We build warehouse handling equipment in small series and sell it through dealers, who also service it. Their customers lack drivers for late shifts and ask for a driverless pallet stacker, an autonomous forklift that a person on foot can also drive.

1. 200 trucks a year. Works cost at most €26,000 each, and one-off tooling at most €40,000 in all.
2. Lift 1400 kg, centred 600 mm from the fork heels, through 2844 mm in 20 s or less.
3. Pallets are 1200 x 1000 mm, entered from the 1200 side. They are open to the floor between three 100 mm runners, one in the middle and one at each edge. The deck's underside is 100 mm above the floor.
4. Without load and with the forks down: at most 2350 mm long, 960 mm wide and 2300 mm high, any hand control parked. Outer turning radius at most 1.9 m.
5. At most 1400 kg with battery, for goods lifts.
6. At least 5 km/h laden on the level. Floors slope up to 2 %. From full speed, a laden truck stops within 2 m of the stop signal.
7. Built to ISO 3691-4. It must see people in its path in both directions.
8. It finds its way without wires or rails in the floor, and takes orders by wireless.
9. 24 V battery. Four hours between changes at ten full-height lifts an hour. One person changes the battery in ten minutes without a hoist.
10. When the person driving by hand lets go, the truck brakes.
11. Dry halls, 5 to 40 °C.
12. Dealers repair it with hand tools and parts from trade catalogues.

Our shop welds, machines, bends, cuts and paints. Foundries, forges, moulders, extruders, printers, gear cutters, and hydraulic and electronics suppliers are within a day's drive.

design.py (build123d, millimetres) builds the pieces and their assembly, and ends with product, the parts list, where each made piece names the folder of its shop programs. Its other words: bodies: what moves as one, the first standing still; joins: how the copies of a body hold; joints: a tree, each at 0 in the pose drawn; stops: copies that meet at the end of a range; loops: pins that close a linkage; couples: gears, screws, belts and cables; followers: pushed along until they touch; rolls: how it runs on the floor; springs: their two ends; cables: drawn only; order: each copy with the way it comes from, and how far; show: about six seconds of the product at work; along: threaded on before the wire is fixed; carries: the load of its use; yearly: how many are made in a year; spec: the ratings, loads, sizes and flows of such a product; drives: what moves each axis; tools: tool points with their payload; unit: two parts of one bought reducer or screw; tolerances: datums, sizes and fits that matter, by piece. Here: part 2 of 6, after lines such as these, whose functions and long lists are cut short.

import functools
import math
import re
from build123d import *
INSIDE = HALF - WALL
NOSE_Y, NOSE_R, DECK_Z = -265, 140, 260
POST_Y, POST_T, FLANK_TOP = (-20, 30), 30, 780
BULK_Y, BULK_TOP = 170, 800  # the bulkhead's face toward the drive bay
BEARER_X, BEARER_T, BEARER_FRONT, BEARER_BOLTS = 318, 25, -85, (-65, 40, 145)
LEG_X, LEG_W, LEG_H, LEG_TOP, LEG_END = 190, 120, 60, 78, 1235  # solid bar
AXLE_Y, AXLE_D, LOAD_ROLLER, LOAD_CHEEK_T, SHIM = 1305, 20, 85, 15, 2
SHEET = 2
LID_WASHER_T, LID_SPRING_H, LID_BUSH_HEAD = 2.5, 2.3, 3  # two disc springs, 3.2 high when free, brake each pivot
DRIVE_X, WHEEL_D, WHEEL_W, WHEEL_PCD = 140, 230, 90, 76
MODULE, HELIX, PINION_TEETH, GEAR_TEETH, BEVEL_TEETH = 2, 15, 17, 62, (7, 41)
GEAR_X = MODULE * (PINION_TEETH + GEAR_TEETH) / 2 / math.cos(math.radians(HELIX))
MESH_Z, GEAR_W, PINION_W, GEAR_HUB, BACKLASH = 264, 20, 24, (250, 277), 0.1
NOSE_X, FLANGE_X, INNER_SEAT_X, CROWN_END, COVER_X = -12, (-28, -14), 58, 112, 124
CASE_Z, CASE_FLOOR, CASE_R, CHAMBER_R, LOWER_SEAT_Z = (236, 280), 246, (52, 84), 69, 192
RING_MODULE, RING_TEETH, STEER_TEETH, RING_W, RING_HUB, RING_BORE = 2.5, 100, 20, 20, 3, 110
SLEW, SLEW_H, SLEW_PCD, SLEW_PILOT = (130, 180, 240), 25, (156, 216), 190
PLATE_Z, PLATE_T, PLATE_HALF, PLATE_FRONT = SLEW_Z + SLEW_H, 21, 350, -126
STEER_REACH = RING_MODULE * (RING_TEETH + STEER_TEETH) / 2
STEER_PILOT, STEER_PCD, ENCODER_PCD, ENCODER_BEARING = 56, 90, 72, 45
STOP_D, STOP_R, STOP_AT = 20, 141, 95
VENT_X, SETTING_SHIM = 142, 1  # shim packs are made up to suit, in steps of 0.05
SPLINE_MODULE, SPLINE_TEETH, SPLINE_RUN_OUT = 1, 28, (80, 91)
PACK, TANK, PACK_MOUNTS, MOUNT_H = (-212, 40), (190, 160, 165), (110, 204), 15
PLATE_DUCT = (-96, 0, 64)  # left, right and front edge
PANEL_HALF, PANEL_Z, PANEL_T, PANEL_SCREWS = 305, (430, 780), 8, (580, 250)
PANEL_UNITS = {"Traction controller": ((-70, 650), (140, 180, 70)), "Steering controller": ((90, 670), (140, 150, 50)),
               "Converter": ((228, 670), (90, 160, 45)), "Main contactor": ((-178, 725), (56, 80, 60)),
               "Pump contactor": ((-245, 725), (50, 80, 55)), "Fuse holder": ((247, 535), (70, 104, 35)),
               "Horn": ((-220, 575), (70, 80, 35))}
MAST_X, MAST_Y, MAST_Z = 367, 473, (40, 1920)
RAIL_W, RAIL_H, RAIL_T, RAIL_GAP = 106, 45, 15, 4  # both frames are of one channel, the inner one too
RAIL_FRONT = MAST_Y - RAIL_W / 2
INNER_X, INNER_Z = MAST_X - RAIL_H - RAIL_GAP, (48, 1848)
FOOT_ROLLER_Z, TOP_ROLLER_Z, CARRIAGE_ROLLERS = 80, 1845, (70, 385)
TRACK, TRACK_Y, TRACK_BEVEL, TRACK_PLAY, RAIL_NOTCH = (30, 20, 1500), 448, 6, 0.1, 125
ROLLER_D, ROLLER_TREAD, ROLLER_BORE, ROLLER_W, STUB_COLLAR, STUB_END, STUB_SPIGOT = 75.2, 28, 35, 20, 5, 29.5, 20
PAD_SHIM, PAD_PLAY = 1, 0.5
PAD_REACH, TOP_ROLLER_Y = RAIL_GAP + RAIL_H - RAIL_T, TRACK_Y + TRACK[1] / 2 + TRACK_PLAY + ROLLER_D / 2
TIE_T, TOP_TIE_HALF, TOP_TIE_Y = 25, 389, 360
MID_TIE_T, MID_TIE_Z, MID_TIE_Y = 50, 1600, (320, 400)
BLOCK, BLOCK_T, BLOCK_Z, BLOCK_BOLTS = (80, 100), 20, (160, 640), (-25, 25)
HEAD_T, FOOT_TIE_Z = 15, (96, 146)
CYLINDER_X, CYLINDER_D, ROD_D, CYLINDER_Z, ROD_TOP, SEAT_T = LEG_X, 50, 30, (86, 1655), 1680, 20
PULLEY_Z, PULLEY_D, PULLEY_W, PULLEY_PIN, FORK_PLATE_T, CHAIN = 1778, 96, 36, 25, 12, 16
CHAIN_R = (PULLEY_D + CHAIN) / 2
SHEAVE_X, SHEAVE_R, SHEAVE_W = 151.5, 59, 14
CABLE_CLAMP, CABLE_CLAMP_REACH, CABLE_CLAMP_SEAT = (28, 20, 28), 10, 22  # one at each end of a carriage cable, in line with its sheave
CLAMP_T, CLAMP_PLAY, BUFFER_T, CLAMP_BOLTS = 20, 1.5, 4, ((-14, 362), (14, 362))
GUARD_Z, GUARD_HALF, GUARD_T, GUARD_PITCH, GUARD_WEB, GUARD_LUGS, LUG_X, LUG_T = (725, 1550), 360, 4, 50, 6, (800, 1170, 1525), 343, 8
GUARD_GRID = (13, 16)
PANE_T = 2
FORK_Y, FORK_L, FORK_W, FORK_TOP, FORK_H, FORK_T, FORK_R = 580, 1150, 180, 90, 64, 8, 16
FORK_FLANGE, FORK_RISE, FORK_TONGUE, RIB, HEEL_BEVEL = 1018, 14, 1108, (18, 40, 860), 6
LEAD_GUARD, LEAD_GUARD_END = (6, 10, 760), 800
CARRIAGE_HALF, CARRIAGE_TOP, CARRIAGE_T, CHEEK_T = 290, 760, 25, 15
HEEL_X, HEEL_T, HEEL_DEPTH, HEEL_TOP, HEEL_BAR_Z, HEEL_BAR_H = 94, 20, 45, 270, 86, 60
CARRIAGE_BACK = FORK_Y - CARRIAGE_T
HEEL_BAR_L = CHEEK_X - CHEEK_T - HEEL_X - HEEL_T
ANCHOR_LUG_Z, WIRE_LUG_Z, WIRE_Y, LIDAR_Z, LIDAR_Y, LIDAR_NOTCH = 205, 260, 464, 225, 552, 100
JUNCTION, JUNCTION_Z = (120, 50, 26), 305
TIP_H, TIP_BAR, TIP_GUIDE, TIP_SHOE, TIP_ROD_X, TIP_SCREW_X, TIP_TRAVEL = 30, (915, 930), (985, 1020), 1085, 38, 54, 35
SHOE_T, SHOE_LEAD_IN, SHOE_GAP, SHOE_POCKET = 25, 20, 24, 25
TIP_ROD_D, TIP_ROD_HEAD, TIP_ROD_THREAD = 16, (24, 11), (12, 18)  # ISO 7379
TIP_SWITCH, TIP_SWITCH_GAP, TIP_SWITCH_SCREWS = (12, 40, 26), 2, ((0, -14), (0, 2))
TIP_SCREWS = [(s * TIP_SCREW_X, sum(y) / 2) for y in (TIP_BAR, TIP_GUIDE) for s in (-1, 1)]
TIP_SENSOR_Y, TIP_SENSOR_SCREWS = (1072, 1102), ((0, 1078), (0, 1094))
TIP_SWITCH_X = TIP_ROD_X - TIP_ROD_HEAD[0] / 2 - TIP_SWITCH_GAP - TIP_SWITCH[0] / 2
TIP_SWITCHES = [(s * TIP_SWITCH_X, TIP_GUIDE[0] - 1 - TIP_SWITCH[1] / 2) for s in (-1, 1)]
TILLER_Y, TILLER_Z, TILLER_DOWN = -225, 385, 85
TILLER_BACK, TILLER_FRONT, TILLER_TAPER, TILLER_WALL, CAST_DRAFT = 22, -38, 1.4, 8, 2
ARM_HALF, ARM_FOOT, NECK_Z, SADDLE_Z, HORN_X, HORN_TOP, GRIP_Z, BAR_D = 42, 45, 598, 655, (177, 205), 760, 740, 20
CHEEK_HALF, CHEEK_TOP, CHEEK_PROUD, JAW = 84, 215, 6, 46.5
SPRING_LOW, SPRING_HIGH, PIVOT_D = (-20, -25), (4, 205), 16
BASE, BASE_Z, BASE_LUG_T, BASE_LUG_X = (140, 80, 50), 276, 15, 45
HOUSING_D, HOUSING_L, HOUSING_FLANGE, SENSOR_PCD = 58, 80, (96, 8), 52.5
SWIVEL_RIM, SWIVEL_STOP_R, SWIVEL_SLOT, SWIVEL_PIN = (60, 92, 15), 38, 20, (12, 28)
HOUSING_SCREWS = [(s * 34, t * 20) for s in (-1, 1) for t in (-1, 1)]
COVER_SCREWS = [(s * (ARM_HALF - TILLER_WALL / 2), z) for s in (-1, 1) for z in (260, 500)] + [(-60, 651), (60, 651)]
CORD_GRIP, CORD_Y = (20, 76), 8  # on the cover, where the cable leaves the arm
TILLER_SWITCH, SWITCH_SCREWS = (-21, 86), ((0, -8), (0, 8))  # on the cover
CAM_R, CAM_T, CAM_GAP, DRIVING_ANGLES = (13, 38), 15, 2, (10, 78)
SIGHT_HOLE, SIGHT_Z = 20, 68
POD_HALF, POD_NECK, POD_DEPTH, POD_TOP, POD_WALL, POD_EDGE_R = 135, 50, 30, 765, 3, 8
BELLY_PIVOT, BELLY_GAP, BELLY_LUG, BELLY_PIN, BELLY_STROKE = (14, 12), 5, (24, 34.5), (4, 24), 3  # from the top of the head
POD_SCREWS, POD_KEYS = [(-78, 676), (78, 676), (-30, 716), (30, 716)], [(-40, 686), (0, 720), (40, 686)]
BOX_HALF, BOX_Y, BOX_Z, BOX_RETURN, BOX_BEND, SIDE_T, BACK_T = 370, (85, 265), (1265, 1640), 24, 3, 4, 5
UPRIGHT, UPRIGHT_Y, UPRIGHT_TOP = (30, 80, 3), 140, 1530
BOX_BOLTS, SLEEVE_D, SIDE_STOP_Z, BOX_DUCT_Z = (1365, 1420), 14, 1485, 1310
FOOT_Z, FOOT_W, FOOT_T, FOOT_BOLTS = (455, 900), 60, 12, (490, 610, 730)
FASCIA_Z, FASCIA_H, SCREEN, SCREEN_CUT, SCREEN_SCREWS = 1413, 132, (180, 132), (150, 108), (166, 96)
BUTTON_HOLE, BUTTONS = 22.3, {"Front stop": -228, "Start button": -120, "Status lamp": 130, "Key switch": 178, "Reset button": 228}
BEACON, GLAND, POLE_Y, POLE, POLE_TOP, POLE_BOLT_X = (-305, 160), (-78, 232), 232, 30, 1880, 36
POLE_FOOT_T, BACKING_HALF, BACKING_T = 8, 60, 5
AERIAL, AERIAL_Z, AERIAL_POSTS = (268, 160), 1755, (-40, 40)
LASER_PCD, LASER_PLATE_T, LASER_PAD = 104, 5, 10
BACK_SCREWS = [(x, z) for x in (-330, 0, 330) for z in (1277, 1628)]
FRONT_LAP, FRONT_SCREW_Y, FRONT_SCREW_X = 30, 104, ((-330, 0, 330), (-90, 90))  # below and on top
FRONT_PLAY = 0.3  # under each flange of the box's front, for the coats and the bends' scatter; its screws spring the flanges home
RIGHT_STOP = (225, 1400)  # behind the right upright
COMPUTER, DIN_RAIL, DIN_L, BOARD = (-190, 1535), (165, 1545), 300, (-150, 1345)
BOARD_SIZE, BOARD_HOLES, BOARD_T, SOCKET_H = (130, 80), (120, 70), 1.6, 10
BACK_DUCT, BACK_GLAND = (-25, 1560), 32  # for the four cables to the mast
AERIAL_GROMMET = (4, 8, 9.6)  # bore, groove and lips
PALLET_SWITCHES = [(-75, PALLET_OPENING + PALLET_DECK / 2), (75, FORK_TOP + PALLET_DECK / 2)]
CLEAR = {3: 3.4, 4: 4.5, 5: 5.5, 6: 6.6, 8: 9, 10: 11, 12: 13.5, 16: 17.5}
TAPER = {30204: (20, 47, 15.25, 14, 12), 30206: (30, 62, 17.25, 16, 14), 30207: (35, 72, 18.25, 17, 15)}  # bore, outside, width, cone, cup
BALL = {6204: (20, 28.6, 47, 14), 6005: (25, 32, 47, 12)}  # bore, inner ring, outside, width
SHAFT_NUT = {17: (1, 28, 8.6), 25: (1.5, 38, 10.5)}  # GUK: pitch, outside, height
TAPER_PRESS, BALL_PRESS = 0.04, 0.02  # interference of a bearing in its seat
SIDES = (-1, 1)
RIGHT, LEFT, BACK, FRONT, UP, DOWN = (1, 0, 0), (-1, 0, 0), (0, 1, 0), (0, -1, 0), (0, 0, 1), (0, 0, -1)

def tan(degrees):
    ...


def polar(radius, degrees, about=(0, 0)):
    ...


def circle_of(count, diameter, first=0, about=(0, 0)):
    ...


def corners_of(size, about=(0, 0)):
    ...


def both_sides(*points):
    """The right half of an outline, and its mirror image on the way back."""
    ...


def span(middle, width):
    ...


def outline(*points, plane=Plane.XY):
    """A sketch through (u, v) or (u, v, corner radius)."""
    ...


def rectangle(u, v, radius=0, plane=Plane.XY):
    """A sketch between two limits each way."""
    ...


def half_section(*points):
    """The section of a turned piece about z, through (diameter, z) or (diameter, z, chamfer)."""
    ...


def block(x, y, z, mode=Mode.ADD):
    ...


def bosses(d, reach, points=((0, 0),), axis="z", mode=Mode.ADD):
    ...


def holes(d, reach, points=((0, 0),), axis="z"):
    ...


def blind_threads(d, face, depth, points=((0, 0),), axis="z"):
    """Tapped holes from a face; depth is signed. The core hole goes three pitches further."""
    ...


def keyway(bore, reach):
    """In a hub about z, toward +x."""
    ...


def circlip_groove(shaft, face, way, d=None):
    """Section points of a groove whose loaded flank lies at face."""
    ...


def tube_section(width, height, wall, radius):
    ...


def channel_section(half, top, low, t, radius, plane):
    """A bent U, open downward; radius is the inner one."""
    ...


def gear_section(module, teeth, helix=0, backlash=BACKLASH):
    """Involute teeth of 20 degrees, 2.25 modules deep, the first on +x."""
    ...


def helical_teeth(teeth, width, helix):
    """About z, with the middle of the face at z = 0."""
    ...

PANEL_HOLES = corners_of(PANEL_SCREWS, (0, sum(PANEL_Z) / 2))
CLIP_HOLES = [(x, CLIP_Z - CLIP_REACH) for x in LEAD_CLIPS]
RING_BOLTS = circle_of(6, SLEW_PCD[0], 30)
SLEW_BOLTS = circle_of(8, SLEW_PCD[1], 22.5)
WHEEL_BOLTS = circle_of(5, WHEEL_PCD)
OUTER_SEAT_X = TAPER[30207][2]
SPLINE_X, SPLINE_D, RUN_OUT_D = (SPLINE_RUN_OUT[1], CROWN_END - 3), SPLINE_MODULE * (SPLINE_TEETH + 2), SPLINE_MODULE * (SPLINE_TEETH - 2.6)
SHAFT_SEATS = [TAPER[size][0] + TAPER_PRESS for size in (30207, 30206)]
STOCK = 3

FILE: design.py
def make_wheel_shaft():
    """z runs along the wheel's axis from the middle of the tyre. The crown wheel is centred on the inner bearing's seat and drives through an involute spline."""
    (a, b), (outer, inner), (start, end), tip = FLANGE_X, SHAFT_SEATS, SPLINE_X, CROWN_END + SHAFT_NUT[25][2]
    with BuildPart() as shaft:
        revolve(half_section((0, a - 10), (49.95, a - 10, 1), (49.95, a), (100, a, 1), (100, b, 1), (50, b), (50, 0, 1), (outer, 0), (outer, OUTER_SEAT_X + 4, 0.5), (33, OUTER_SEAT_X + 4),
                             (33, INNER_SEAT_X - 4, 0.5), (inner, INNER_SEAT_X - 4), (inner, SPLINE_RUN_OUT[0]), (RUN_OUT_D, SPLINE_RUN_OUT[0]), (RUN_OUT_D, end), (22.5, end),
                             (22.5, CROWN_END), (25, CROWN_END), (25, tip, 1), (0, tip)), Axis.Z)
        extrude(Pos(0, 0, start) * gear_section(SPLINE_MODULE, SPLINE_TEETH), end - start, dir=UP)
        holes(12, FLANGE_X, WHEEL_BOLTS)
    return shaft.part


def make_motor_pinion():
    with BuildPart() as pinion:
        add(helical_teeth(PINION_TEETH, PINION_W, HELIX))
        holes(14, span(0, PINION_W))
        keyway(14, span(0, PINION_W))
    return pinion.part


def make_helical_gear():
    hub = [z - MESH_Z for z in GEAR_HUB]
    with BuildPart() as gear:
        add(helical_teeth(GEAR_TEETH, GEAR_W, -HELIX))
        bosses(34, hub)
        holes(20, hub)
        keyway(20, hub)
    return gear.part


def make_gear_spacer():
    length = GEAR_HUB[0] - LOWER_SEAT_Z - TAPER[30204][2]
    with BuildPart() as spacer:
        revolve(half_section((20.2, 0), (28, 0, 0.5), (28, length, 0.5), (20.2, length)), Axis.Z)
    return spacer.part


def make_steering_ring():
    with BuildPart() as ring:
        extrude(gear_section(RING_MODULE, RING_TEETH), RING_W, dir=UP)
        bosses(SLEW[1] - 4, (0, RING_W + RING_HUB))
        holes(RING_BORE, (0, RING_W + RING_HUB))
        holes(CLEAR[8], (0, RING_W + RING_HUB), RING_BOLTS)
    return ring.part


STEER_PINION_W, ENCODER_PINION_W, ENCODER_HUB, ENCODER_HUB_D = RING_W + 2, 12, 12, 30
ENCODER_PIN, ENCODER_PIN_Z = (3, 28), ENCODER_PINION_W + ENCODER_HUB / 2


def make_steering_pinion():
    with BuildPart() as pinion:
        extrude(gear_section(RING_MODULE, STEER_TEETH), STEER_PINION_W, dir=UP)
        holes(20, (0, STEER_PINION_W))
        keyway(20, (0, STEER_PINION_W))
    return pinion.part


def make_encoder_pinion():
    with BuildPart() as pinion:
        extrude(gear_section(RING_MODULE, STEER_TEETH), ENCODER_PINION_W, dir=UP)
        bosses(ENCODER_HUB_D, (0, ENCODER_PINION_W + ENCODER_HUB))
        holes(10, (0, ENCODER_PINION_W + ENCODER_HUB))
        holes(ENCODER_PIN[0], span(0, ENCODER_HUB_D), [(0, ENCODER_PIN_Z)], "x")
    return pinion.part


STEER_MOTOR = (DRIVE_X - STEER_REACH, 0)
STEER_ENCODER = polar(STEER_REACH, ENCODER_BEARING, (DRIVE_X, 0))
STEER_MOTOR_HOLES, ENCODER_HOLES = circle_of(4, STEER_PCD, 45), circle_of(3, ENCODER_PCD, ENCODER_BEARING)
STOP_LEAD = math.degrees(math.acos((STOP_R ** 2 + GEAR_X ** 2 - (CASE_R[1] + STOP_D / 2) ** 2) / (2 * STOP_R * GEAR_X)))
STOPS = [polar(STOP_R, s * (STOP_AT + STOP_LEAD), (DRIVE_X, 0)) for s in SIDES]
PLATE_BOLTS = [(s * (BEARER_X + BEARER_T / 2), y) for s in SIDES for y in BEARER_BOLTS]
STOP_Z = CASE_Z[1] + 5


def shifted(points, by):
    return [(u + by[0], v + by[1]) for u, v in points]


def make_drive_plate():
    """Its underside is faced for the slewing bearing, and lies on the two milled bearers."""
    through, back = (0, PLATE_T), BULK_Y - 2
    left, right, near = PLATE_DUCT
    with BuildPart() as plate:
        extrude(outline((-PLATE_HALF, PLATE_FRONT, 45), (PLATE_HALF, PLATE_FRONT, 45), (PLATE_HALF, back), (right, back), (right, near, 10), (left, near, 10),
                        (left, back), (-PLATE_HALF, back)), PLATE_T)
        extrude(rectangle(span(PACK[0], TANK[0] + 6), span(PACK[1], TANK[1] + 6), 18), PLATE_T, mode=Mode.SUBTRACT)
        holes(SLEW_PILOT, through, [(DRIVE_X, 0)])
        holes(STEER_PILOT, through, [STEER_MOTOR, STEER_ENCODER])
        holes(STOP_D, through, STOPS)
        holes(24, through, [(DRIVE_X + VENT_X, 0)])  # for the vent plug and a funnel
        holes(CLEAR[12], through, PLATE_BOLTS)
        holes(CLEAR[8], through, shifted(SLEW_BOLTS, (DRIVE_X, 0)))
        holes(8, through, corners_of(PACK_MOUNTS, PACK))
        holes(6, through, shifted(STEER_MOTOR_HOLES, STEER_MOTOR))
        holes(5, through, shifted(ENCODER_HOLES, STEER_ENCODER))
    return plate.part


def make_steering_stop():
    d, length = STOP_D + 0.06, PLATE_Z + PLATE_T - STOP_Z
    with BuildPart() as stop:
        revolve(half_section((0, 0), (STOP_D - 0.2, 0, 1), (STOP_D - 0.2, length - PLATE_T - 2), (d, length - PLATE_T), (d, length), (26, length), (26, length + 3, 0.5), (0, length + 3)), Axis.Z)
    return stop.part


def unit_holes(name):
    """A panel unit's two screws, in the ears at its top and bottom, about its middle."""
    return [(0, s * (PANEL_UNITS[name][1][1] / 2 - 8)) for s in SIDES]


def make_controller_panel():
    with BuildPart() as panel:
        extrude(rectangle((-PANEL_HALF, PANEL_HALF), PANEL_Z, 10), PANEL_T)
        holes(CLEAR[8], (0, PANEL_T), PANEL_HOLES)
        holes(6, (0, PANEL_T), [p for name, (middle, _) in PANEL_UNITS.items() for p in shifted(unit_holes(name), middle)])
        holes(4, (0, PANEL_T), CLIP_HOLES)
    return panel.part


# ---------------------------------------------------------------- mast

def rail_section():
    return outline(*both_sides((RAIL_W / 2, 0), (RAIL_W / 2, RAIL_H), (RAIL_W / 2 - RAIL_T, RAIL_H), (RAIL_W / 2 - RAIL_T, RAIL_T)))


def make_outer_rail():
    """The left one. Its rear flange is cut away at the top for the roller that the inner mast leans on"""
    length = MAST_Z[1] - MAST_Z[0]
    with BuildPart() as rail:
        extrude(rail_section(), length)
        block((-RAIL_W / 2, 0), (RAIL_T, RAIL_H), (length - RAIL_NOTCH, length), Mode.SUBTRACT)
        holes(STUB_SPIGOT, (0, RAIL_T), [(MAST_Y - TOP_ROLLER_Y, TOP_ROLLER_Z - MAST_Z[0])], "y")
    return rail.part


def make_right_outer_rail():
    return mirror(make_outer_rail(), Plane.YZ)


def make_rail_track():
    """Welded flush in both bevels along the inner rail's back, it is the flange that the outer mast's top roller runs on."""
    high, thick, length = TRACK
    with BuildPart() as track:
        extrude(rectangle(span(0, thick), (-high, 0)), length)
        chamfer(track.edges().filter_by(Axis.Z).group_by(Axis.Y)[-1], TRACK_BEVEL)
    return track.part


def make_inner_rail():
    with BuildPart() as rail:
        extrude(rail_section(), INNER_Z[1] - INNER_Z[0])
        holes(STUB_SPIGOT, (0, RAIL_T), [(0, FOOT_ROLLER_Z - INNER_Z[0])], "y")
    return rail.part


def make_top_tie():
    with BuildPart() as tie:
        extrude(outline(*both_sides((TOP_TIE_HALF, TOP_TIE_Y, 20), (TOP_TIE_HALF, RAIL_FRONT + RAIL_W - 10, 8), (MAST_X, RAIL_FRONT + RAIL_W - 10), (MAST_X, RAIL_FRONT),
                                    (MAST_X - RAIL_H + 2, RAIL_FRONT), (MAST_X - RAIL_H - 8, RAIL_FRONT - 14))), TIE_T)
    return tie.part


CLAMP_HOLES = [(s * CYLINDER_X + x, y) for s in SIDES for x, y in CLAMP_BOLTS]
LIMIT_HOLES = [(-14, 384), (14, 384)]
TIE_PADS = [(s * (INNER_X - RAIL_H / 2), MID_TIE_T / 2) for s in SIDES]
CABLE_CLAMP_X = [s * (SHEAVE_X - CABLE_CLAMP_REACH) for s in SIDES]


def make_middle_tie():
    """Both chains pull on it. Its ears wrap round the rails, and are welded to flange and web, above and below, with 10 mm fillets.
    Two noses carry the pads that keep the inner mast from rocking forward."""
    ear, nose = RAIL_FRONT + RAIL_W - 10, RAIL_FRONT - PAD_REACH + STUB_END
    with BuildPart() as tie:
        extrude(outline(*both_sides((TOP_TIE_HALF, MID_TIE_Y[0], 50), (TOP_TIE_HALF, ear, 8), (MAST_X, ear), (MAST_X, RAIL_FRONT), (MAST_X - RAIL_H + 2, RAIL_FRONT),
                                    (INNER_X + 2, nose), (INNER_X - RAIL_H, nose), (INNER_X - RAIL_H - 30, MID_TIE_Y[1]))), MID_TIE_T)
        holes(CLEAR[12], (0, MID_TIE_T), CLAMP_HOLES)
        blind_threads(5, 0, 12, LIMIT_HOLES)
        blind_threads(5, MID_TIE_Y[1], -12, [(x, MID_TIE_T / 2) for x in CABLE_CLAMP_X], "y")
        holes(16, (nose - 10, nose), TIE_PADS, "y")
    return tie.part


def make_mast_block():
    with BuildPart() as pad:
        extrude(rectangle(span(0, BLOCK[0]), span(0, BLOCK[1]), 5), BLOCK_T)
        holes(16, (0, BLOCK_T), [(0, z) for z in BLOCK_BOLTS])
    return pad.part


def make_mast_shim():
    """Fills the gap that the mast is lowered in with; its sheet is picked to suit the two weldments"""
    t = INSIDE - MAST_X - BLOCK_T
    with BuildPart() as shim:
        extrude(rectangle(span(0, BLOCK[0] + 20), span(0, BLOCK[1]), 5), t)
        holes(CLEAR[16], (0, t), [(0, z) for z in BLOCK_BOLTS])
    return shim.part


def make_guard_lug():
    with BuildPart() as lug:
        extrude(rectangle(span(0, 30), span(0, 40), 3), LUG_T)
        holes(6, (0, LUG_T))
    return lug.part


GUARD_SCREWS = [(s * LUG_X, z) for s in SIDES for z in GUARD_LUGS]


def make_mast_guard():
    """A grid of square openings."""
    opening = GUARD_PITCH - GUARD_WEB
    with BuildPart() as guard:
        with BuildSketch():
            with Locations((0, sum(GUARD_Z) / 2)):
                RectangleRounded(2 * GUARD_HALF, GUARD_Z[1] - GUARD_Z[0], 8)
                with GridLocations(GUARD_PITCH, GUARD_PITCH, *GUARD_GRID):
                    Rectangle(opening, opening, mode=Mode.SUBTRACT)
        extrude(amount=GUARD_T)
        holes(CLEAR[6], (0, GUARD_T), GUARD_SCREWS)
    return guard.part


def make_guard_pane():
    """Clear, and lies on the grid's front, so that no finger gets through to the inner mast. Its holes leave room to expand"""
    with BuildPart() as pane:
        extrude(rectangle((-GUARD_HALF, GUARD_HALF), GUARD_Z, 8), PANE_T)
        holes(8, (0, PANE_T), GUARD_SCREWS)
    return pane.part


def make_cylinder_clamp():
    """Keeps the cylinder on its seat through a rubber washer, with room for the barrel to follow its rod, and holds the chain's fixed end."""
    with BuildPart() as clamp:
        extrude(outline(*both_sides((33, CLAMP_BOLTS[0][1] - 20, 8), (33, MAST_Y + 33, 30))), CLAMP_T)
        holes(CYLINDER_D + 2 * CLAMP_PLAY, (0, CLAMP_T), [(0, MAST_Y)])
        holes(CLEAR[16], (0, CLAMP_T), [(0, MAST_Y - CHAIN_R)])
        holes(12, (0, CLAMP_T), CLAMP_BOLTS)
    return clamp.part


def make_mast_head():
    with BuildPart() as head:
        extrude(rectangle((-INNER_X, INNER_X), span(0, RAIL_W), 4), HEAD_T)
        holes(22, (0, HEAD_T), [(s * CYLINDER_X, 0) for s in SIDES])  # for the rod screws and their key
    return head.part


def make_foot_tie():
    """Its tongue works the lift limit switch; its waist passes under the chain anchors."""
    (low, high), end = FOOT_TIE_Z, INNER_X - RAIL_H
    with BuildPart() as tie:
        extrude(outline(*both_sides((end, low), (end, high), (CYLINDER_X + 55, high, 20), (CYLINDER_X + 25, high - 15, 20), (40, high - 15, 10), (25, high + 25, 8))), RAIL_T)
    return tie.part


PULLEY_GAP = PULLEY_W + 2
FORK_HALF = PULLEY_GAP / 2 + FORK_PLATE_T


def make_pulley_plate():
    """About the pulley's pin."""
    low = ROD_TOP + SEAT_T - PULLEY_Z
    with BuildPart() as plate:
        extrude(outline(*both_sides((25, low), (34, low + 40), (34, INNER_Z[1] - PULLEY_Z))), FORK_PLATE_T)
        holes(PULLEY_PIN, (0, FORK_PLATE_T))
    return plate.part


def make_rod_seat():
    with BuildPart() as seat:
        extrude(rectangle(span(0, 2 * FORK_HALF + 12), span(0, 60), 5), SEAT_T)
        holes(CLEAR[10], (0, SEAT_T))
    return seat.part


def make_chain_pulley():
    half, rim = PULLEY_W / 2, PULLEY_D + 16
    with BuildPart() as pulley:
        revolve(half_section((28, -half, 0.5), (rim, -half, 1), (rim, 6 - half), (PULLEY_D, 6 - half), (PULLEY_D, half - 6), (rim, half - 6), (rim, half, 1), (28, half, 0.5)), Axis.Z)
    return pulley.part


def make_cable_sheave():
    half, root = SHEAVE_W / 2, 2 * SHEAVE_R - 7
    with BuildPart() as sheave:
        revolve(half_section((PULLEY_PIN + 0.2, -half, 0.5), (root + 14, -half, 0.5), (root + 14, -4), (root, -4), (root, 4), (root + 14, 4), (root + 14, half, 0.5),
                             (PULLEY_PIN + 0.2, half, 0.5)), Axis.Z)
    return sheave.part


def make_pulley_pin():
    """About the middle of the pulley, z outward. Its head keeps the sheave on."""
    d, head = PULLEY_PIN - 0.05, SHEAVE_X - SHEAVE_W / 2 - 0.5 - CYLINDER_X
    with BuildPart() as pin:
        revolve(half_section((0, head - 5), (32, head - 5, 1), (32, head), (d, head), *circlip_groove(25, FORK_HALF, 1, d), (d, FORK_HALF + 5, 1), (0, FORK_HALF + 5)), Axis.Z)
    return pin.part


def make_roller_stub():
    """z runs from the face that it is welded to."""
    spigot = STUB_SPIGOT - 0.1
    with BuildPart() as stub:
        revolve(half_section((0, -12), (spigot, -12, 1), (spigot, 0), (45, 0), (45, STUB_COLLAR, 0.5), (ROLLER_BORE, STUB_COLLAR), *circlip_groove(35, STUB_COLLAR + ROLLER_W, 1),
                             (ROLLER_BORE, STUB_END, 1), (16, STUB_END, 0.5), (16, STUB_END - 10), (0, STUB_END - 10)), Axis.Z)
    return stub.part


def make_thrust_pad():
    """Shims under its head set its play to the rail's web."""
    seat, face = STUB_END + PAD_SHIM, PAD_REACH - PAD_PLAY
    with BuildPart() as pad:
        revolve(half_section((0, STUB_END - 8), (16.08, STUB_END - 8, 0.5), (16.08, seat), (28, seat), (28, face, 1), (0, face)), Axis.Z)
    return pad.part


# ---------------------------------------------------------------- carriage and forks

FORK_LOW = FORK_TOP - FORK_H
JUNCTION_HOLES = [(s * (JUNCTION[0] / 2 - 15), 0) for s in SIDES]
LIDAR_HOLES = [(-18, LIDAR_Y - 14), (18, LIDAR_Y - 14)]


def make_carriage_plate():
    """Its notches clear the legs by 2 and reach below the forks' sheet, which they back at the root of its seam."""
    gap, under = FORK_W / 2 - FORK_T - RIB[0], LEG_TOP + 2
    with BuildPart() as plate:
        extrude(outline(*both_sides((LEG_X - gap, FORK_LOW), (LEG_X - gap, FORK_LOW + RIB[1]), (LEG_X - gap - 12, FORK_LOW + RIB[1]), (LEG_X - gap - 12, under, 10), (LEG_X + gap, under, 5),
                                    (LEG_X + gap, FORK_LOW), (CARRIAGE_HALF, FORK_LOW), (CARRIAGE_HALF, CARRIAGE_TOP, 40))), CARRIAGE_T)
        extrude(rectangle(span(0, LIDAR_NOTCH), (0, LIDAR_Z + 2), 20), CARRIAGE_T, mode=Mode.SUBTRACT)
        extrude(rectangle(span(0, 300), (CARRIAGE_TOP - 300, CARRIAGE_TOP - 90), 30), CARRIAGE_T, mode=Mode.SUBTRACT)
        holes(18, (0, CARRIAGE_T), PALLET_SWITCHES)
        holes(5, (0, CARRIAGE_T), shifted(JUNCTION_HOLES, (0, JUNCTION_Z)))
        holes(5, (0, CARRIAGE_T), [(x, JUNCTION_Z) for x in CABLE_CLAMP_X])
    return plate.part


def make_carriage_cheek():
    low, high = CARRIAGE_ROLLERS
    with BuildPart() as cheek:
        extrude(outline((MAST_Y - 30, low - 35, 25), (MAST_Y + 20, FORK_LOW), (CARRIAGE_BACK, FORK_LOW), (CARRIAGE_BACK, high + 140), (MAST_Y + 60, high + 35), (MAST_Y - 30, high + 35, 25)), CHEEK_T)
        holes(STUB_SPIGOT, (0, CHEEK_T), [(MAST_Y, z) for z in CARRIAGE_ROLLERS])
    return cheek.part


def make_heel_rib():
    """Backs the plate behind a fork's inner web, as the cheek does behind the outer one."""
    back = CARRIAGE_BACK - HEEL_DEPTH
    with BuildPart() as rib:
        extrude(outline((back, FORK_LOW, 10), (CARRIAGE_BACK, FORK_LOW), (CARRIAGE_BACK, HEEL_TOP), (CARRIAGE_BACK - 12, HEEL_TOP), (back, HEEL_BAR_Z + HEEL_BAR_H + 10)), HEEL_T)
    return rib.part


def make_heel_bar():
    """Welded all round behind the plate, it takes the heel rib's twist to the cheek, so that the fork's top pulls evenly over its width."""
    with BuildPart() as bar:
        Box(HEEL_BAR_L, HEEL_DEPTH, HEEL_BAR_H)
    return bar.part


def make_anchor_lug():
    with BuildPart() as lug:
        extrude(outline(*both_sides((22, MAST_Y + 38, 10), (34, CARRIAGE_BACK))), CLAMP_T)
        holes(CLEAR[16], (0, CLAMP_T), [(0, MAST_Y + CHAIN_R)])
    return lug.part


def make_wire_lug():
    with BuildPart() as lug:
        extrude(outline(*both_sides((10, WIRE_Y - 12, 8), (10, CARRIAGE_BACK))), FORK_T)
        holes(CLEAR[6], (0, FORK_T), [(0, WIRE_Y)])
    return lug.part


def make_lidar_shelf():
    """The pallet laser hangs under it, head down, and scans over the forks through the plate's notch."""
    wing = LIDAR_NOTCH / 2 + 20
    with BuildPart() as shelf:
        extrude(outline(*both_sides((30, LIDAR_Y - 26, 5), (wing, CARRIAGE_BACK - 8), (wing, CARRIAGE_BACK))), FORK_T)
        holes(CLEAR[4], (0, FORK_T), LIDAR_HOLES)
    return shelf.part


TONGUE_HALF = FORK_W / 2 - FORK_T - FORK_R - 2
TONGUE = (TONGUE_HALF, FORK_TONGUE - 23, 20), (TONGUE_HALF - 26, FORK_TONGUE, 10)
# The facets of the heel's weld bevel: each one's lean from the top, and the skin's distance from the origin that way
HEEL_FACETS = [(lean, polar(FORK_TOP - FORK_T - FORK_R, lean)[0] + abs(polar(FORK_W / 2 - FORK_T - FORK_R, lean)[1]) + FORK_R + FORK_T) for lean in (0, -45, 45, -90, 90)]


def make_fork():
    """y runs from the heel; the load roller shows through a window. The heel is bevelled all round, welded right through and sealed from below, under an 8 mm fillet whose toe is ground."""
    with BuildPart() as fork:
        add(fork_blank())
        for lean, skin in HEEL_FACETS:
            extrude(Rot(0, lean, 0) * outline((-1, skin - HEEL_BEVEL - 1), (HEEL_BEVEL + 1, skin + 1), (-1, skin + 1), plane=Plane.YZ), FORK_W, both=True, mode=Mode.SUBTRACT)
    return fork.part


def fork_blank():
    with BuildPart() as fork:
        extrude(channel_section(FORK_W / 2, FORK_TOP, FORK_LOW, FORK_T, FORK_R, Plane.XZ), -FORK_FLANGE)
        extrude(outline((RIB[2], FORK_LOW), (FORK_FLANGE, FORK_LOW), (FORK_FLANGE, FORK_LOW + FORK_RISE), plane=Plane.YZ), FORK_W, both=True, mode=Mode.SUBTRACT)
        extrude(Pos(0, 0, FORK_TOP - FORK_T) * outline(*both_sides((TONGUE_HALF, FORK_FLANGE), *TONGUE)), FORK_T)
        extrude(rectangle(span(0, LOAD_ROLLER + 7), span(AXLE_Y - FORK_Y, 56), 6), FORK_TOP, mode=Mode.SUBTRACT)
        with Locations(*[(x, y, FORK_TOP) for x, y in TIP_SCREWS]):
            CounterSinkHole(CLEAR[6] / 2, 6.72, FORK_T, 90)
    return fork.part


def make_fork_rib():
    with BuildPart() as rib:
        extrude(rectangle(span(0, RIB[0]), span(0, RIB[1])), RIB[2])
    return rib.part


def make_lead_guard():
    """Stitch-welded along the inner rib's top, it keeps the tip's leads off the leg and its roller. They are laid in through the slot above it."""
    thick, high, length = LEAD_GUARD
    with BuildPart() as guard:
        extrude(rectangle(span(0, thick), span(0, high)), length)
    return guard.part


TIP_SWITCH_HOLES = [p for middle in TIP_SWITCHES for p in shifted(TIP_SWITCH_SCREWS, middle)]


def make_tip_plate():
    with BuildPart() as plate:
        extrude(outline(*both_sides((TONGUE_HALF, TIP_BAR[0] - 6, 5), *TONGUE)), 8)
        holes(6, (0, 8), TIP_SCREWS)
        holes(CLEAR[3], (0, 8), [*TIP_SENSOR_SCREWS, *TIP_SWITCH_HOLES])
    return plate.part


def tip_block(length, bore, x):
    """A bar across the fork's tip, about its middle, with a bore to each side."""
    with BuildPart() as bar:
        Box(2 * TIP_SCREW_X + 20, length, TIP_H)
        holes(bore, span(0, length), [(s * x, 0) for s in SIDES], "y")
        holes(8.5, span(0, length), axis="y")
        holes(CLEAR[6], span(0, TIP_H), [(s * TIP_SCREW_X, 0) for s in SIDES])
    return bar.part


def make_tip_guide():
    return tip_block(TIP_GUIDE[1] - TIP_GUIDE[0], TIP_ROD_D, TIP_ROD_X)


def make_tip_bar():
    """Spaces the tip plate's tail from the fork, and keeps the three leads clear of the rods."""
    return tip_block(TIP_BAR[1] - TIP_BAR[0], 8.5, TIP_SWITCH_X)

def make_tip_shoe():
    """About its rod, y from the spring's seat. A heel on each side of the rod stops on the guide, so the rod bears none of a push on the nose.
    The wing widens to the fork's flank and leads a pallet's block past it."""
    heel, nose = TIP_GUIDE[1] + TIP_TRAVEL - TIP_SHOE, FORK_L - TIP_SHOE
    inner, pocket, flank, knee = SHOE_GAP / 2 - TIP_ROD_X, SHOE_POCKET / 2, FORK_W / 2 - TIP_ROD_X, (30, nose - 22)
    widest = knee[1] - (flank - knee[0]) / tan(SHOE_LEAD_IN)
    with BuildPart() as shoe:
        extrude(outline((inner, heel, 1), (-pocket, heel, 1), (-pocket, 0, 1.5), (pocket, 0, 1.5), (pocket, heel, 1), (flank, heel, 5), (flank, widest, 20), (*knee, 10), (2, nose, 6), (inner, nose, 2)),
                SHOE_T / 2, both=True)
        blind_threads(TIP_ROD_THREAD[0], 0, TIP_ROD_THREAD[1] + 3, axis="y")
    return shoe.part


ROD_HEAD_Z = TIP_GUIDE[0] - TIP_SHOE


def make_tip_rod():
    """A shoulder screw; z runs from the shoe. Its head rests on the guide beside the switch, which opens when the head has left by 8."""
    d, (head, high), (thread, length) = TIP_ROD_D - 0.05, TIP_ROD_HEAD, TIP_ROD_THREAD
    with BuildPart() as rod:
        revolve(half_section((0, length), (thread, length, 1), (thread, 4), (9.2, 4), (9.2, 0), (d, 0), (d, ROD_HEAD_Z), (head, ROD_HEAD_Z), (head, ROD_HEAD_Z - high, 1), (0, ROD_HEAD_Z - high)), Axis.Z)
        hex_socket(8, ROD_HEAD_Z - high, -6)
    return rod.part


TIP_SPRING = {"wire": 1.8, "outer": 21, "active_coils": 10, "free_length": 80, "fitted_length": TIP_SHOE - TIP_GUIDE[1]}


def make_tip_spring():
    with BuildPart() as spring:
        bosses(TIP_SPRING["outer"], (0, TIP_SPRING["fitted_length"]))
        holes(TIP_SPRING["outer"] - 2 * TIP_SPRING["wire"], (0, TIP_SPRING["fitted_length"]))
    return spring.part


# ---------------------------------------------------------------- tiller, about its pivot

def tiller_limb(points, front, edge):
    """An outline on the parting at the tiller's back, drawn forward with draft to a face that tapers toward the head."""
    with BuildPart() as limb:
        extrude(outline(*points, plane=Plane.XZ.offset(-TILLER_BACK)), TILLER_BACK - front + 4, taper=CAST_DRAFT)
        split(bisect_by=Plane((0, front, 0), x_dir=RIGHT, z_dir=(0, 1, -tan(TILLER_TAPER))))
        fillet(min(limb.faces().filter_by(GeomType.PLANE), key=lambda f: f.normal_at().Y).edges(), edge)
    return limb.part


ARM_OUTLINE = both_sides((ARM_HALF, ARM_FOOT - STOCK, 13), (ARM_HALF, NECK_Z, 75), (HORN_X[1], SADDLE_Z - 15, 60), (HORN_X[1], HORN_TOP, 13), (HORN_X[0], HORN_TOP, 13), (HORN_X[0], SADDLE_Z + 8, 36),
                         (POD_HALF - 20, SADDLE_Z, 100))


CHANNEL_HALF = ARM_HALF - TILLER_WALL
CHANNEL_OUTLINE = both_sides((CHANNEL_HALF, -60, 8), (CHANNEL_HALF, NECK_Z + 6, 75 + TILLER_WALL), (POD_HALF, SADDLE_Z - 24, 7), (POD_HALF, SADDLE_Z - TILLER_WALL, 7))


@functools.cache
def tiller_channel():
    """Room for the gas spring and the cable, open at the back."""
    return tiller_limb(CHANNEL_OUTLINE, TILLER_FRONT + TILLER_WALL - 2, 4)


@functools.cache
def tiller_casting():
    """Arm, yoke and two cheeks."""
    inner = CHANNEL_HALF - 4
    cheek = tiller_limb([(inner, -32, 14), (CHEEK_HALF, -32, 14), (CHEEK_HALF, 70, 200), (ARM_HALF + 16, CHEEK_TOP, 13), (inner, CHEEK_TOP, 13)], TILLER_FRONT - CHEEK_PROUD, 10)
    with BuildPart() as casting:
        add([tiller_limb(ARM_OUTLINE, TILLER_FRONT, 10), cheek, cheek.mirror(Plane.YZ)])
        add(tiller_channel(), mode=Mode.SUBTRACT)
    return casting.part


HORN_SCREWS = [(s * sum(HORN_X) / 2, GRIP_Z) for s in SIDES]
PIN_SCREW = (BASE_LUG_X - 5, SPRING_HIGH[1])  # holds the gas spring's upper pin


def make_tiller():
    with BuildPart() as tiller:
        add(tiller_casting())
        extrude(rectangle((-JAW, JAW), (-60, ARM_FOOT), 10.5, Plane.XZ), 80, both=True, mode=Mode.SUBTRACT)
        holes(PIVOT_D, (-100, 100), axis="x")
        holes(8, (-100, 100), [SPRING_HIGH], "x")
        holes(BAR_D + 0.2, (-220, 220), [(0, GRIP_Z)], "x")
        holes(20.5, (SADDLE_Z - 12, SADDLE_Z + 5))
        holes(SIGHT_HOLE, (TILLER_FRONT, 0), [(0, SIGHT_Z)], "y")
        holes(5, (0, TILLER_BACK), HORN_SCREWS, "y")
        holes(5, (SPRING_HIGH[0], TILLER_BACK), [PIN_SCREW], "y")
        blind_threads(4, TILLER_BACK, -10, COVER_SCREWS, "y")
    return tiller.part


def make_tiller_cover():
    with BuildPart() as cover:
        extrude(outline(*both_sides((ARM_HALF, ARM_FOOT + 25, 6), (ARM_HALF, NECK_Z, 75), (POD_HALF + 8, SADDLE_Z - 31, 6), (POD_HALF + 8, SADDLE_Z + 1, 6))), SHEET)
        holes(CLEAR[4], (0, SHEET), [*COVER_SCREWS, CORD_GRIP, *shifted(SWITCH_SCREWS, TILLER_SWITCH)])
    return cover.part


def make_grip_bar():
    with BuildPart() as bar:
        bosses(BAR_D, (2 - HORN_X[1], HORN_X[1] - 2))
        chamfer(bar.edges().filter_by(GeomType.CIRCLE), 1)
    return bar.part


THROTTLE_LEAD_Z = GRIP_Z - 16


def pod_body(inset):
    low = SADDLE_Z + 2
    with BuildPart() as pod:
        extrude(outline(*both_sides((POD_HALF - inset, low + inset, 9 - inset), (POD_HALF - inset, low + 21 - inset, 9 - inset), (POD_NECK - inset, low + 52 - inset, 24 + inset),
                                    (POD_NECK - inset, POD_TOP - inset, 14 - inset)), plane=Plane.XZ), POD_DEPTH - inset, both=True)
        fillet([e for f in pod.faces().filter_by(Axis.Y) for e in f.edges()], POD_EDGE_R - inset)
    return pod.part


def pod_shell(side):
    """Half of the tiller's head. It closes round the grip bar and the belly switch, and its spigot keeps it upright in the yoke."""
    with BuildPart() as shell:
        add(pod_body(0))
        add(pod_body(POD_WALL), mode=Mode.SUBTRACT)
        bosses(20, (SADDLE_Z - 10, SADDLE_Z + 4))
        bosses(11, (1 - POD_DEPTH, POD_DEPTH - 1), POD_SCREWS, "y")
        holes(12, (SADDLE_Z - 10, SADDLE_Z + 8))
        holes(16.2, (POD_TOP - 6, POD_TOP))
        holes(BAR_D + 0.4, (-POD_NECK, POD_NECK), [(0, GRIP_Z)], "x")
        holes(4, (-POD_NECK - 4, POD_NECK + 4), [(0, THROTTLE_LEAD_Z)], "x")
        split(bisect_by=Plane.ZX, keep=Keep.TOP if side > 0 else Keep.BOTTOM)
    return shell.part


def make_front_shell():
    with BuildPart() as shell:
        add(pod_shell(-1))
        holes(2.7, (-16, 0), POD_SCREWS, "y")
    return shell.part


def make_back_shell():
    """Two lugs carry the belly cap, and a ledge behind them is its rest."""
    y, z = BELLY_PIVOT[0], POD_TOP + BELLY_PIVOT[1]
    with BuildPart() as shell:
        add(pod_shell(1))
        for x in (-BELLY_LUG[1], BELLY_LUG[0]):
            extrude(outline((y - 6, POD_TOP - 1), (y + 6, POD_TOP - 1), (y + 6, z + 6, 5.5), (y - 6, z + 6, 5.5), plane=Plane.YZ.offset(x)), BELLY_LUG[1] - BELLY_LUG[0])
        block(span(0, 60), (POD_DEPTH - POD_EDGE_R, POD_DEPTH - 2), (POD_TOP - POD_WALL, POD_TOP + BELLY_GAP))
        holes(BELLY_PIN[0] + 0.4, (-POD_NECK, POD_NECK), [(y, z)], "x")
        holes(4, (0, POD_DEPTH), POD_SCREWS, "y")
        holes(7.4, (5, POD_DEPTH), POD_SCREWS, "y")
        holes(12.3, (POD_DEPTH - POD_WALL, POD_DEPTH), POD_KEYS, "y")
    return shell.part


def make_belly_cap():
    """About the top of the head; it reaches down over the head's front. It swings on two pins, presses the switch, and lands on the head's front edge."""
    (y, z), front, apron = BELLY_PIVOT, -POD_DEPTH - 11, -POD_DEPTH - 7
    with BuildPart() as cap:
        extrude(outline((front, -30, 2), (front, 30, 22), (POD_DEPTH, 30, 18), (POD_DEPTH, BELLY_GAP), (apron, BELLY_GAP, 6), (apron, -30, 1.5), plane=Plane.YZ), POD_NECK, both=True)
        extrude(rectangle((-POD_NECK, POD_NECK), (-60, 30.5), 24, Plane.XZ), 60, both=True, mode=Mode.INTERSECT)
        extrude(rectangle(span(0, 2 * BELLY_LUG[1] + 1), (-16, y + 7), 1), 22, mode=Mode.SUBTRACT)
        bosses(12, (z, 24))
        holes(BELLY_PIN[0], (-POD_NECK, POD_NECK), [BELLY_PIVOT], "x")
    return cap.part


BELLY_REACH = (BELLY_PIVOT[0] + POD_DEPTH - POD_EDGE_R, BELLY_PIVOT[1] + POD_EDGE_R)
BELLY_TURN = round(math.degrees(math.acos((POD_EDGE_R + BELLY_PIVOT[1] - BELLY_GAP) / math.hypot(*BELLY_REACH)) - math.atan2(*BELLY_REACH)), 2)


SWIVEL_PIN_Z = HOUSING_FLANGE[1] + 1 + DECK_Z - BASE_Z


def make_tiller_base():
    """z runs from its underside."""
    with BuildPart() as base:
        extrude(rectangle(span(0, BASE[0]), span(0, BASE[1]), 18), BASE[2])
        chamfer(base.edges().group_by(Axis.Z)[-1], 3)
        holes(30, (0, 30))
        holes(18, (0, BASE[2]))
        holes(SWIVEL_PIN[0], (0, SWIVEL_PIN_Z + SWIVEL_PIN[1]), [(SWIVEL_STOP_R, 0)])
    return base.part


def tiller_point(y, z, down):
    """Where a point of the tiller lies when it is swung down."""
    return polar(math.hypot(y, z), math.degrees(math.atan2(z, y)) + down)


def make_base_lug():
    """About the pivot. The tiller leans on its horn when upright and on its toe when right down."""
    foot = BASE_Z + BASE[2] - TILLER_Z
    toe = [tiller_point(TILLER_FRONT - CHEEK_PROUD + z * tan(TILLER_TAPER), z, TILLER_DOWN) for z in (ARM_FOOT - 10, ARM_FOOT + 22)]
    with BuildPart() as lug:
        extrude(outline((-34, foot), (34, foot), (44, 10, 40), (40, ARM_FOOT + 18, 5), (TILLER_BACK, ARM_FOOT + 18), (TILLER_BACK, 24), (-22, 24, 18), (-32, -15), toe[0], toe[1], (toe[1][0], toe[1][1] - 10)), BASE_LUG_T)
        holes(PIVOT_D + 2, (0, BASE_LUG_T))
        holes(8, (0, BASE_LUG_T), [SPRING_LOW])
    return lug.part


def make_tiller_cam():
    """About the pivot. The tiller's switch sees it between the two driving angles; above and below them the brake is on"""
    start, end = (90 + angle for angle in DRIVING_ANGLES)
    with BuildPart() as cam:
        with BuildSketch():
            with BuildLine():
                for radius in CAM_R:
                    CenterArc((0, 0), radius, start, end - start)
                for angle in (start, end):
                    Line(*[polar(radius, angle) for radius in CAM_R])
            make_face()
        extrude(amount=CAM_T)
    return cam.part


def make_tiller_pin():
    d, end = PIVOT_D - 0.05, CHEEK_HALF + 4
    with BuildPart() as pin:
        revolve(half_section((0, end), (d, end, 1), *circlip_groove(16, CHEEK_HALF, 1, d)[::-1], *circlip_groove(16, -CHEEK_HALF, -1, d), (d, -end, 1), (0, -end)), Axis.Z)
    return pin.part


def make_tiller_spindle():
    """z runs from the deck; the tiller's cable passes down its bore."""
    base, end = BASE_Z - DECK_Z, -HOUSING_L - 36
    with BuildPart() as spindle:
        revolve(half_section((14, base + 28), (29.95, base + 28, 1), (29.95, base), (38, base), (38, base - 5), (31, base - 5), (31, HOUSING_FLANGE[1]), (25, HOUSING_FLANGE[1]),
                             *circlip_groove(25, -HOUSING_L, -1), (25, end, 1), (14, end)), Axis.Z)
    return spindle.part


# The base's pin runs 1 above the floor of a slot in the housing's rim, which keeps it in, and meets the slot's end at 90 degrees.
SLOT_TURN = 90 - 2 * math.degrees(math.asin((SWIVEL_SLOT - SWIVEL_PIN[0]) / 4 / SWIVEL_STOP_R))
SLOT_PATH = [polar(SWIVEL_STOP_R, a) for a in (-SLOT_TURN, 0, SLOT_TURN)]
SENSOR_HOLES = circle_of(2, SENSOR_PCD)


def make_tiller_housing():
    (flange, top), (inside, outside, rim), seat, width = HOUSING_FLANGE, SWIVEL_RIM, BALL[6005][2] - BALL_PRESS, BALL[6005][3]
    with BuildPart() as housing:
        revolve(half_section((seat, top, 0.5), (inside, top), (inside, rim), (outside, rim), (outside, top), (flange, top, 1), (flange, 0), (HOUSING_D, 0), (HOUSING_D, -HOUSING_L, 0.5),
                             (seat, -HOUSING_L, 0.5), (seat, width - HOUSING_L), (41, width - HOUSING_L), (41, top - width), (seat, top - width)), Axis.Z)
        with BuildSketch(Plane.XY.offset(top)) as slot:
            SlotArc(Edge.make_three_point_arc(*SLOT_PATH), SWIVEL_SLOT)
        extrude(slot.sketch, rim - top, dir=UP, mode=Mode.SUBTRACT)
        holes(6, (0, rim), HOUSING_SCREWS)
        blind_threads(3, -HOUSING_L, 8, SENSOR_HOLES)
    return housing.part


# ---------------------------------------------------------------- uprights and control box

SCREEN_HOLES = corners_of(SCREEN_SCREWS, (0, FASCIA_Z))
BUTTON_PLACES = [(x, FASCIA_Z) for x in BUTTONS.values()]
POLE_HOLES = [(s * POLE_BOLT_X, POLE_Y) for s in SIDES]
AERIAL_HOLES = [(AERIAL[0] + dx, AERIAL[1]) for dx in AERIAL_POSTS]
LASER_HOLES = circle_of(3, LASER_PCD, -90)
COMPUTER_HOLES = corners_of((216, 90))
DIN_HOLES = [(s * (DIN_L / 2 - 10), 0) for s in SIDES]


def make_upright():
    """+x is outward."""
    wide, deep, wall = UPRIGHT
    with BuildPart() as upright:
        extrude(tube_section(wide, deep, wall, 6), UPRIGHT_TOP - FLANK_TOP)
        holes(SLEEVE_D + 0.2, (-wide, wide), [(0, z - FLANK_TOP) for z in BOX_BOLTS], "x")
        holes(BUTTON_HOLE, (0, wide), [(0, SIDE_STOP_Z - FLANK_TOP)], "x")
        holes(36, (-wide, 0), [(0, z - FLANK_TOP) for z in (SIDE_STOP_Z, BOX_DUCT_Z)], "x")
    return upright.part


def make_upright_sleeve():
    """Keeps a bolt from crushing the tube"""
    with BuildPart() as sleeve:
        bosses(SLEEVE_D, (0, UPRIGHT[0]))
        holes(CLEAR[8], (0, UPRIGHT[0]))
    return sleeve.part


def make_upright_foot():
    with BuildPart() as foot:
        extrude(rectangle(span(UPRIGHT_Y, FOOT_W), FOOT_Z, 14), FOOT_T)
        holes(CLEAR[10], (0, FOOT_T), [(UPRIGHT_Y, z) for z in FOOT_BOLTS])
    return foot.part


SHELL_FRONT = BOX_Y[0] + 2 * SHEET + BOX_BEND
FRONT_SCREWS = [[(x, FRONT_SCREW_Y) for x in row] for row in FRONT_SCREW_X]


def box_section(web, edge, low, high):
    """A bent U across the box, from the outside of its web to the edges of its flanges."""
    inner, t, r = web + math.copysign(SHEET, edge - web), SHEET, BOX_BEND
    return outline((edge, low), (web, low, r + t), (web, high, r + t), (edge, high), (edge, high - t), (inner, high - t, r), (inner, low + t, r), (edge, low + t), plane=Plane.YZ)


def make_box_shell():
    """Floor, top and a frame for the back plate."""
    back, (low, high), t = BOX_Y[1], BOX_Z, SHEET
    with BuildPart() as shell:
        extrude(box_section(back, SHELL_FRONT, low, high), BOX_HALF - SIDE_T, both=True)
        extrude(rectangle(span(0, 2 * (BOX_HALF - SIDE_T - BOX_RETURN)), (low + BOX_RETURN, high - BOX_RETURN), 6, Plane.XZ.offset(-back)), t, mode=Mode.SUBTRACT)
        holes(BUTTON_HOLE, (high - t, high), [BEACON, GLAND])
        holes(CLEAR[8], (high - t, high), POLE_HOLES)
        holes(CLEAR[6], (high - t, high), AERIAL_HOLES)
        holes(AERIAL_GROMMET[1], (high - t, high), [AERIAL])
        holes(6.4, (back - t, back), BACK_SCREWS, "y")
        for z, row in zip(BOX_Z, FRONT_SCREWS):
            holes(6.4, span(z, 2 * t), row)
    return shell.part


def make_box_front():
    """Laps over the shell. It comes off forward, with screen and buttons, to reach the fuses and plugs."""
    front, (low, high), t, over = BOX_Y[0], BOX_Z, SHEET, SHEET + FRONT_PLAY
    with BuildPart() as cover:
        extrude(box_section(front, front + FRONT_LAP, low - over, high + over), BOX_HALF, both=True)
        block(span(0, SCREEN_CUT[0]), (front, front + t), span(FASCIA_Z, SCREEN_CUT[1]), Mode.SUBTRACT)
        holes(CLEAR[4], (front, front + t), SCREEN_HOLES, "y")
        holes(BUTTON_HOLE, (front, front + t), BUTTON_PLACES, "y")
        for z, row in zip(BOX_Z, FRONT_SCREWS):
            holes(CLEAR[6], span(z, 2 * over), row)
    return cover.part


def make_box_side():
    with BuildPart() as side:
        extrude(rectangle((BOX_Y[0] + SHEET, BOX_Y[1]), BOX_Z, BOX_BEND + SHEET), SIDE_T)
        holes(BUTTON_HOLE, (0, SIDE_T), [RIGHT_STOP])
        holes(CLEAR[8], (0, SIDE_T), [(UPRIGHT_Y, z) for z in BOX_BOLTS])
        holes(36, (0, SIDE_T), [(UPRIGHT_Y, z) for z in (SIDE_STOP_Z, BOX_DUCT_Z)])
    return side.part


def make_pole_backing():
    """Stiffens the box's top under the pole"""
    with BuildPart() as backing:
        extrude(rectangle((-BACKING_HALF, BACKING_HALF), (SHELL_FRONT, BOX_Y[1] - BOX_BEND - SHEET), 5), BACKING_T)
        holes(CLEAR[8], (0, BACKING_T), POLE_HOLES)
    return backing.part


def make_fascia():
    with BuildPart() as fascia:
        extrude(rectangle((-BOX_HALF, BOX_HALF), span(FASCIA_Z, FASCIA_H), 2), SHEET)
        block(span(0, SCREEN_CUT[0]), span(FASCIA_Z, SCREEN_CUT[1]), (0, SHEET), Mode.SUBTRACT)
        holes(CLEAR[4], (0, SHEET), SCREEN_HOLES)
        holes(BUTTON_HOLE, (0, SHEET), BUTTON_PLACES)
    return fascia.part


def make_box_back():
    """Carries the electronics and leads off their heat."""
    with BuildPart() as back:
        extrude(rectangle((2 - BOX_HALF, BOX_HALF - 2), (BOX_Z[0] + 3, BOX_Z[1] - 3), 4), BACK_T)
        holes(CLEAR[5], (0, BACK_T), BACK_SCREWS)
        holes(4, (0, BACK_T), [*shifted(COMPUTER_HOLES, COMPUTER), *shifted(DIN_HOLES, DIN_RAIL)])
        holes(4.2, (0, BACK_T), corners_of(BOARD_HOLES, BOARD))
        holes(BACK_GLAND + 0.3, (0, BACK_T), [BACK_DUCT])
    return back.part


def make_interface_board():
    with BuildPart() as board:
        extrude(rectangle(span(0, BOARD_SIZE[0]), span(0, BOARD_SIZE[1])), BOARD_T)
        holes(3.2, (0, BOARD_T), corners_of(BOARD_HOLES))
    return board.part


def make_pole_foot():
    with BuildPart() as foot:
        extrude(rectangle(span(0, 2 * POLE_BOLT_X + 28), span(0, 50), 8), POLE_FOOT_T)
        holes(CLEAR[8], (0, POLE_FOOT_T), [(s * POLE_BOLT_X, 0) for s in SIDES])
        holes(10, (0, POLE_FOOT_T))  # vents the pole
    return foot.part


def make_laser_pole():
    with BuildPart() as pole:
        extrude(tube_section(POLE, POLE, 2, 4), POLE_TOP - BOX_Z[1] - POLE_FOOT_T)
    return pole.part


def make_laser_plate():
    with BuildPart() as plate:
        extrude(rectangle(span(0, 130), span(0, 130), 25), LASER_PLATE_T)
        holes(CLEAR[6], (0, LASER_PLATE_T), LASER_HOLES)
        holes(20, (0, LASER_PLATE_T), [(0, 34)])
    return plate.part


# ---------------------------------------------------------------- standard parts

def hex_socket(across, top, depth):
    with BuildSketch(Plane.XY.offset(top)) as socket:
        RegularPolygon(across / 2, 6, major_radius=False)
    extrude(socket.sketch, -depth, mode=Mode.SUBTRACT)


def hexagon(across, low, high):
    with BuildSketch(Plane.XY.offset(low)) as flats:
        RegularPolygon(across / 2, 6, major_radius=False)
    extrude(flats.sketch, high - low)


@functools.cache
def make_standard(name):
    """Screws, nuts, dowels and clinch parts, by their standard's name."""
    kind, d, length = re.fullmatch(r"(\w+) M?([\d.]+)x?([\d.]*)", name).groups()
    d, length = float(d), float(length or 0)
    shank = [(d, 0), (d, -length, min(0.6, 0.12 * d)), (0, -length)]
    flats = {8: 13, 10: 16, 12: 18, 16: 24}.get(d)
    with BuildPart() as part:
        if kind == "ISO4762":
            head, key = {3: (5.5, 2.5), 4: (7, 3), 5: (8.5, 4), 6: (10, 5), 8: (13, 6), 10: (16, 8), 12: (18, 10)}[d]
            revolve(half_section((0, d), (head, d, 0.1 * d), (head, 0), *shank), Axis.Z)
            hex_socket(key, d, 0.55 * d)
        elif kind == "ISO7380":
            head, key = {4: (7.6, 2.5), 5: (9.5, 3), 6: (10.5, 4), 8: (14, 5), 10: (17.5, 6)}[d]
            revolve(half_section((0, 0.55 * d), (0.5 * head, 0.55 * d), (0.85 * head, 0.3 * d), (head, 0.08 * d), (head, 0), *shank), Axis.Z)
            hex_socket(key, 0.55 * d, 0.33 * d)
        elif kind == "ISO10642":
            revolve(half_section((0, 0), (2.24 * d, 0), (d, -0.62 * d), *shank[1:]), Axis.Z)
            hex_socket(4, 0, 2.6)
        elif kind == "ISO4017":
            revolve(half_section((0, 0), *shank), Axis.Z)
            hexagon(flats, 0, {10: 6.4, 12: 7.5, 16: 10}[d])
        elif kind == "ISO4026":
            revolve(half_section((0, 0), *shank), Axis.Z)
            hex_socket(d / 2, 0, 2.3)
        elif kind == "TAPPING":
            revolve(half_section((0, 2.9), (6.6, 2.9, 1), (6.6, 0), (d, 0), (d, 2.8 - length), (0.7, -length), (0, -length)), Axis.Z)
        elif kind in ("ISO4032", "ISO4035"):
            hexagon(flats, 0, {"ISO4032 M16": 14.8, "ISO4035 M16": 8}[name])
            holes(d, (0, d))
        elif kind == "ISO7040":
            hexagon(flats, 0, 6.8)
            revolve(half_section((0, 6.8), (12.2, 6.8), (12.2, 9.2, 0.9), (0, 9.2)), Axis.Z)
            holes(d, (0, 9.2))
        elif kind == "NYLON":
            add(make_ring(d + 1, 2 * d, LID_WASHER_T))
        elif kind == "ISO2338":
            add(make_dowel(d, length))
        elif kind == "CLINCH":
            revolve(half_section((d, -0.9), (6.4, -0.9), (6.4, 0), (8.7, 0), (8.7, 2), (d, 2)), Axis.Z)
        elif kind == "STANDOFF":
            revolve(half_section((d, 0), (4.2, 0), (4.2, length), (d, length)), Axis.Z)
    return part.part


def make_ring(bore, outside, height):
    """Shims, sleeves, pads and plain bushes."""
    with BuildPart() as ring:
        revolve(half_section((bore, 0), (outside, 0), (outside, height), (bore, height)), Axis.Z)
    return ring.part


def make_dowel(d, length):
    with BuildPart() as pin:
        revolve(half_section((0, 0), (d, 0, 0.5), (d, length, 0.5), (0, length)), Axis.Z)
    return pin.part


def make_disc_stack(bore, outside, t, count, height):
    """Disc springs in series, as squeezed, with an outer rim at each end."""
    pitch, rim = height / count, t
    disc = ((outside, 0), (outside, t), (bore + rim, pitch), (bore, pitch), (bore, pitch - t), (outside - rim, 0))
    with BuildPart() as stack:
        for k in range(count):
            revolve(half_section(*[(d, k * pitch + (pitch - z if k % 2 else z)) for d, z in disc]), Axis.Z)
    return stack.part


def make_ball_inner(size):
    bore, outside, _, width = BALL[size]
    with BuildPart() as ring:
        revolve(half_section((bore, 0, 0.5), (outside, 0), (outside, width), (bore, width, 0.5)), Axis.Z)
    return ring.part


def make_ball_outer(size):
    _, bore, outside, width = BALL[size]
    with BuildPart() as ring:
        revolve(half_section((bore + 0.1, 0), (outside, 0, 0.5), (outside, width, 0.5), (bore + 0.1, width)), Axis.Z)
    return ring.part
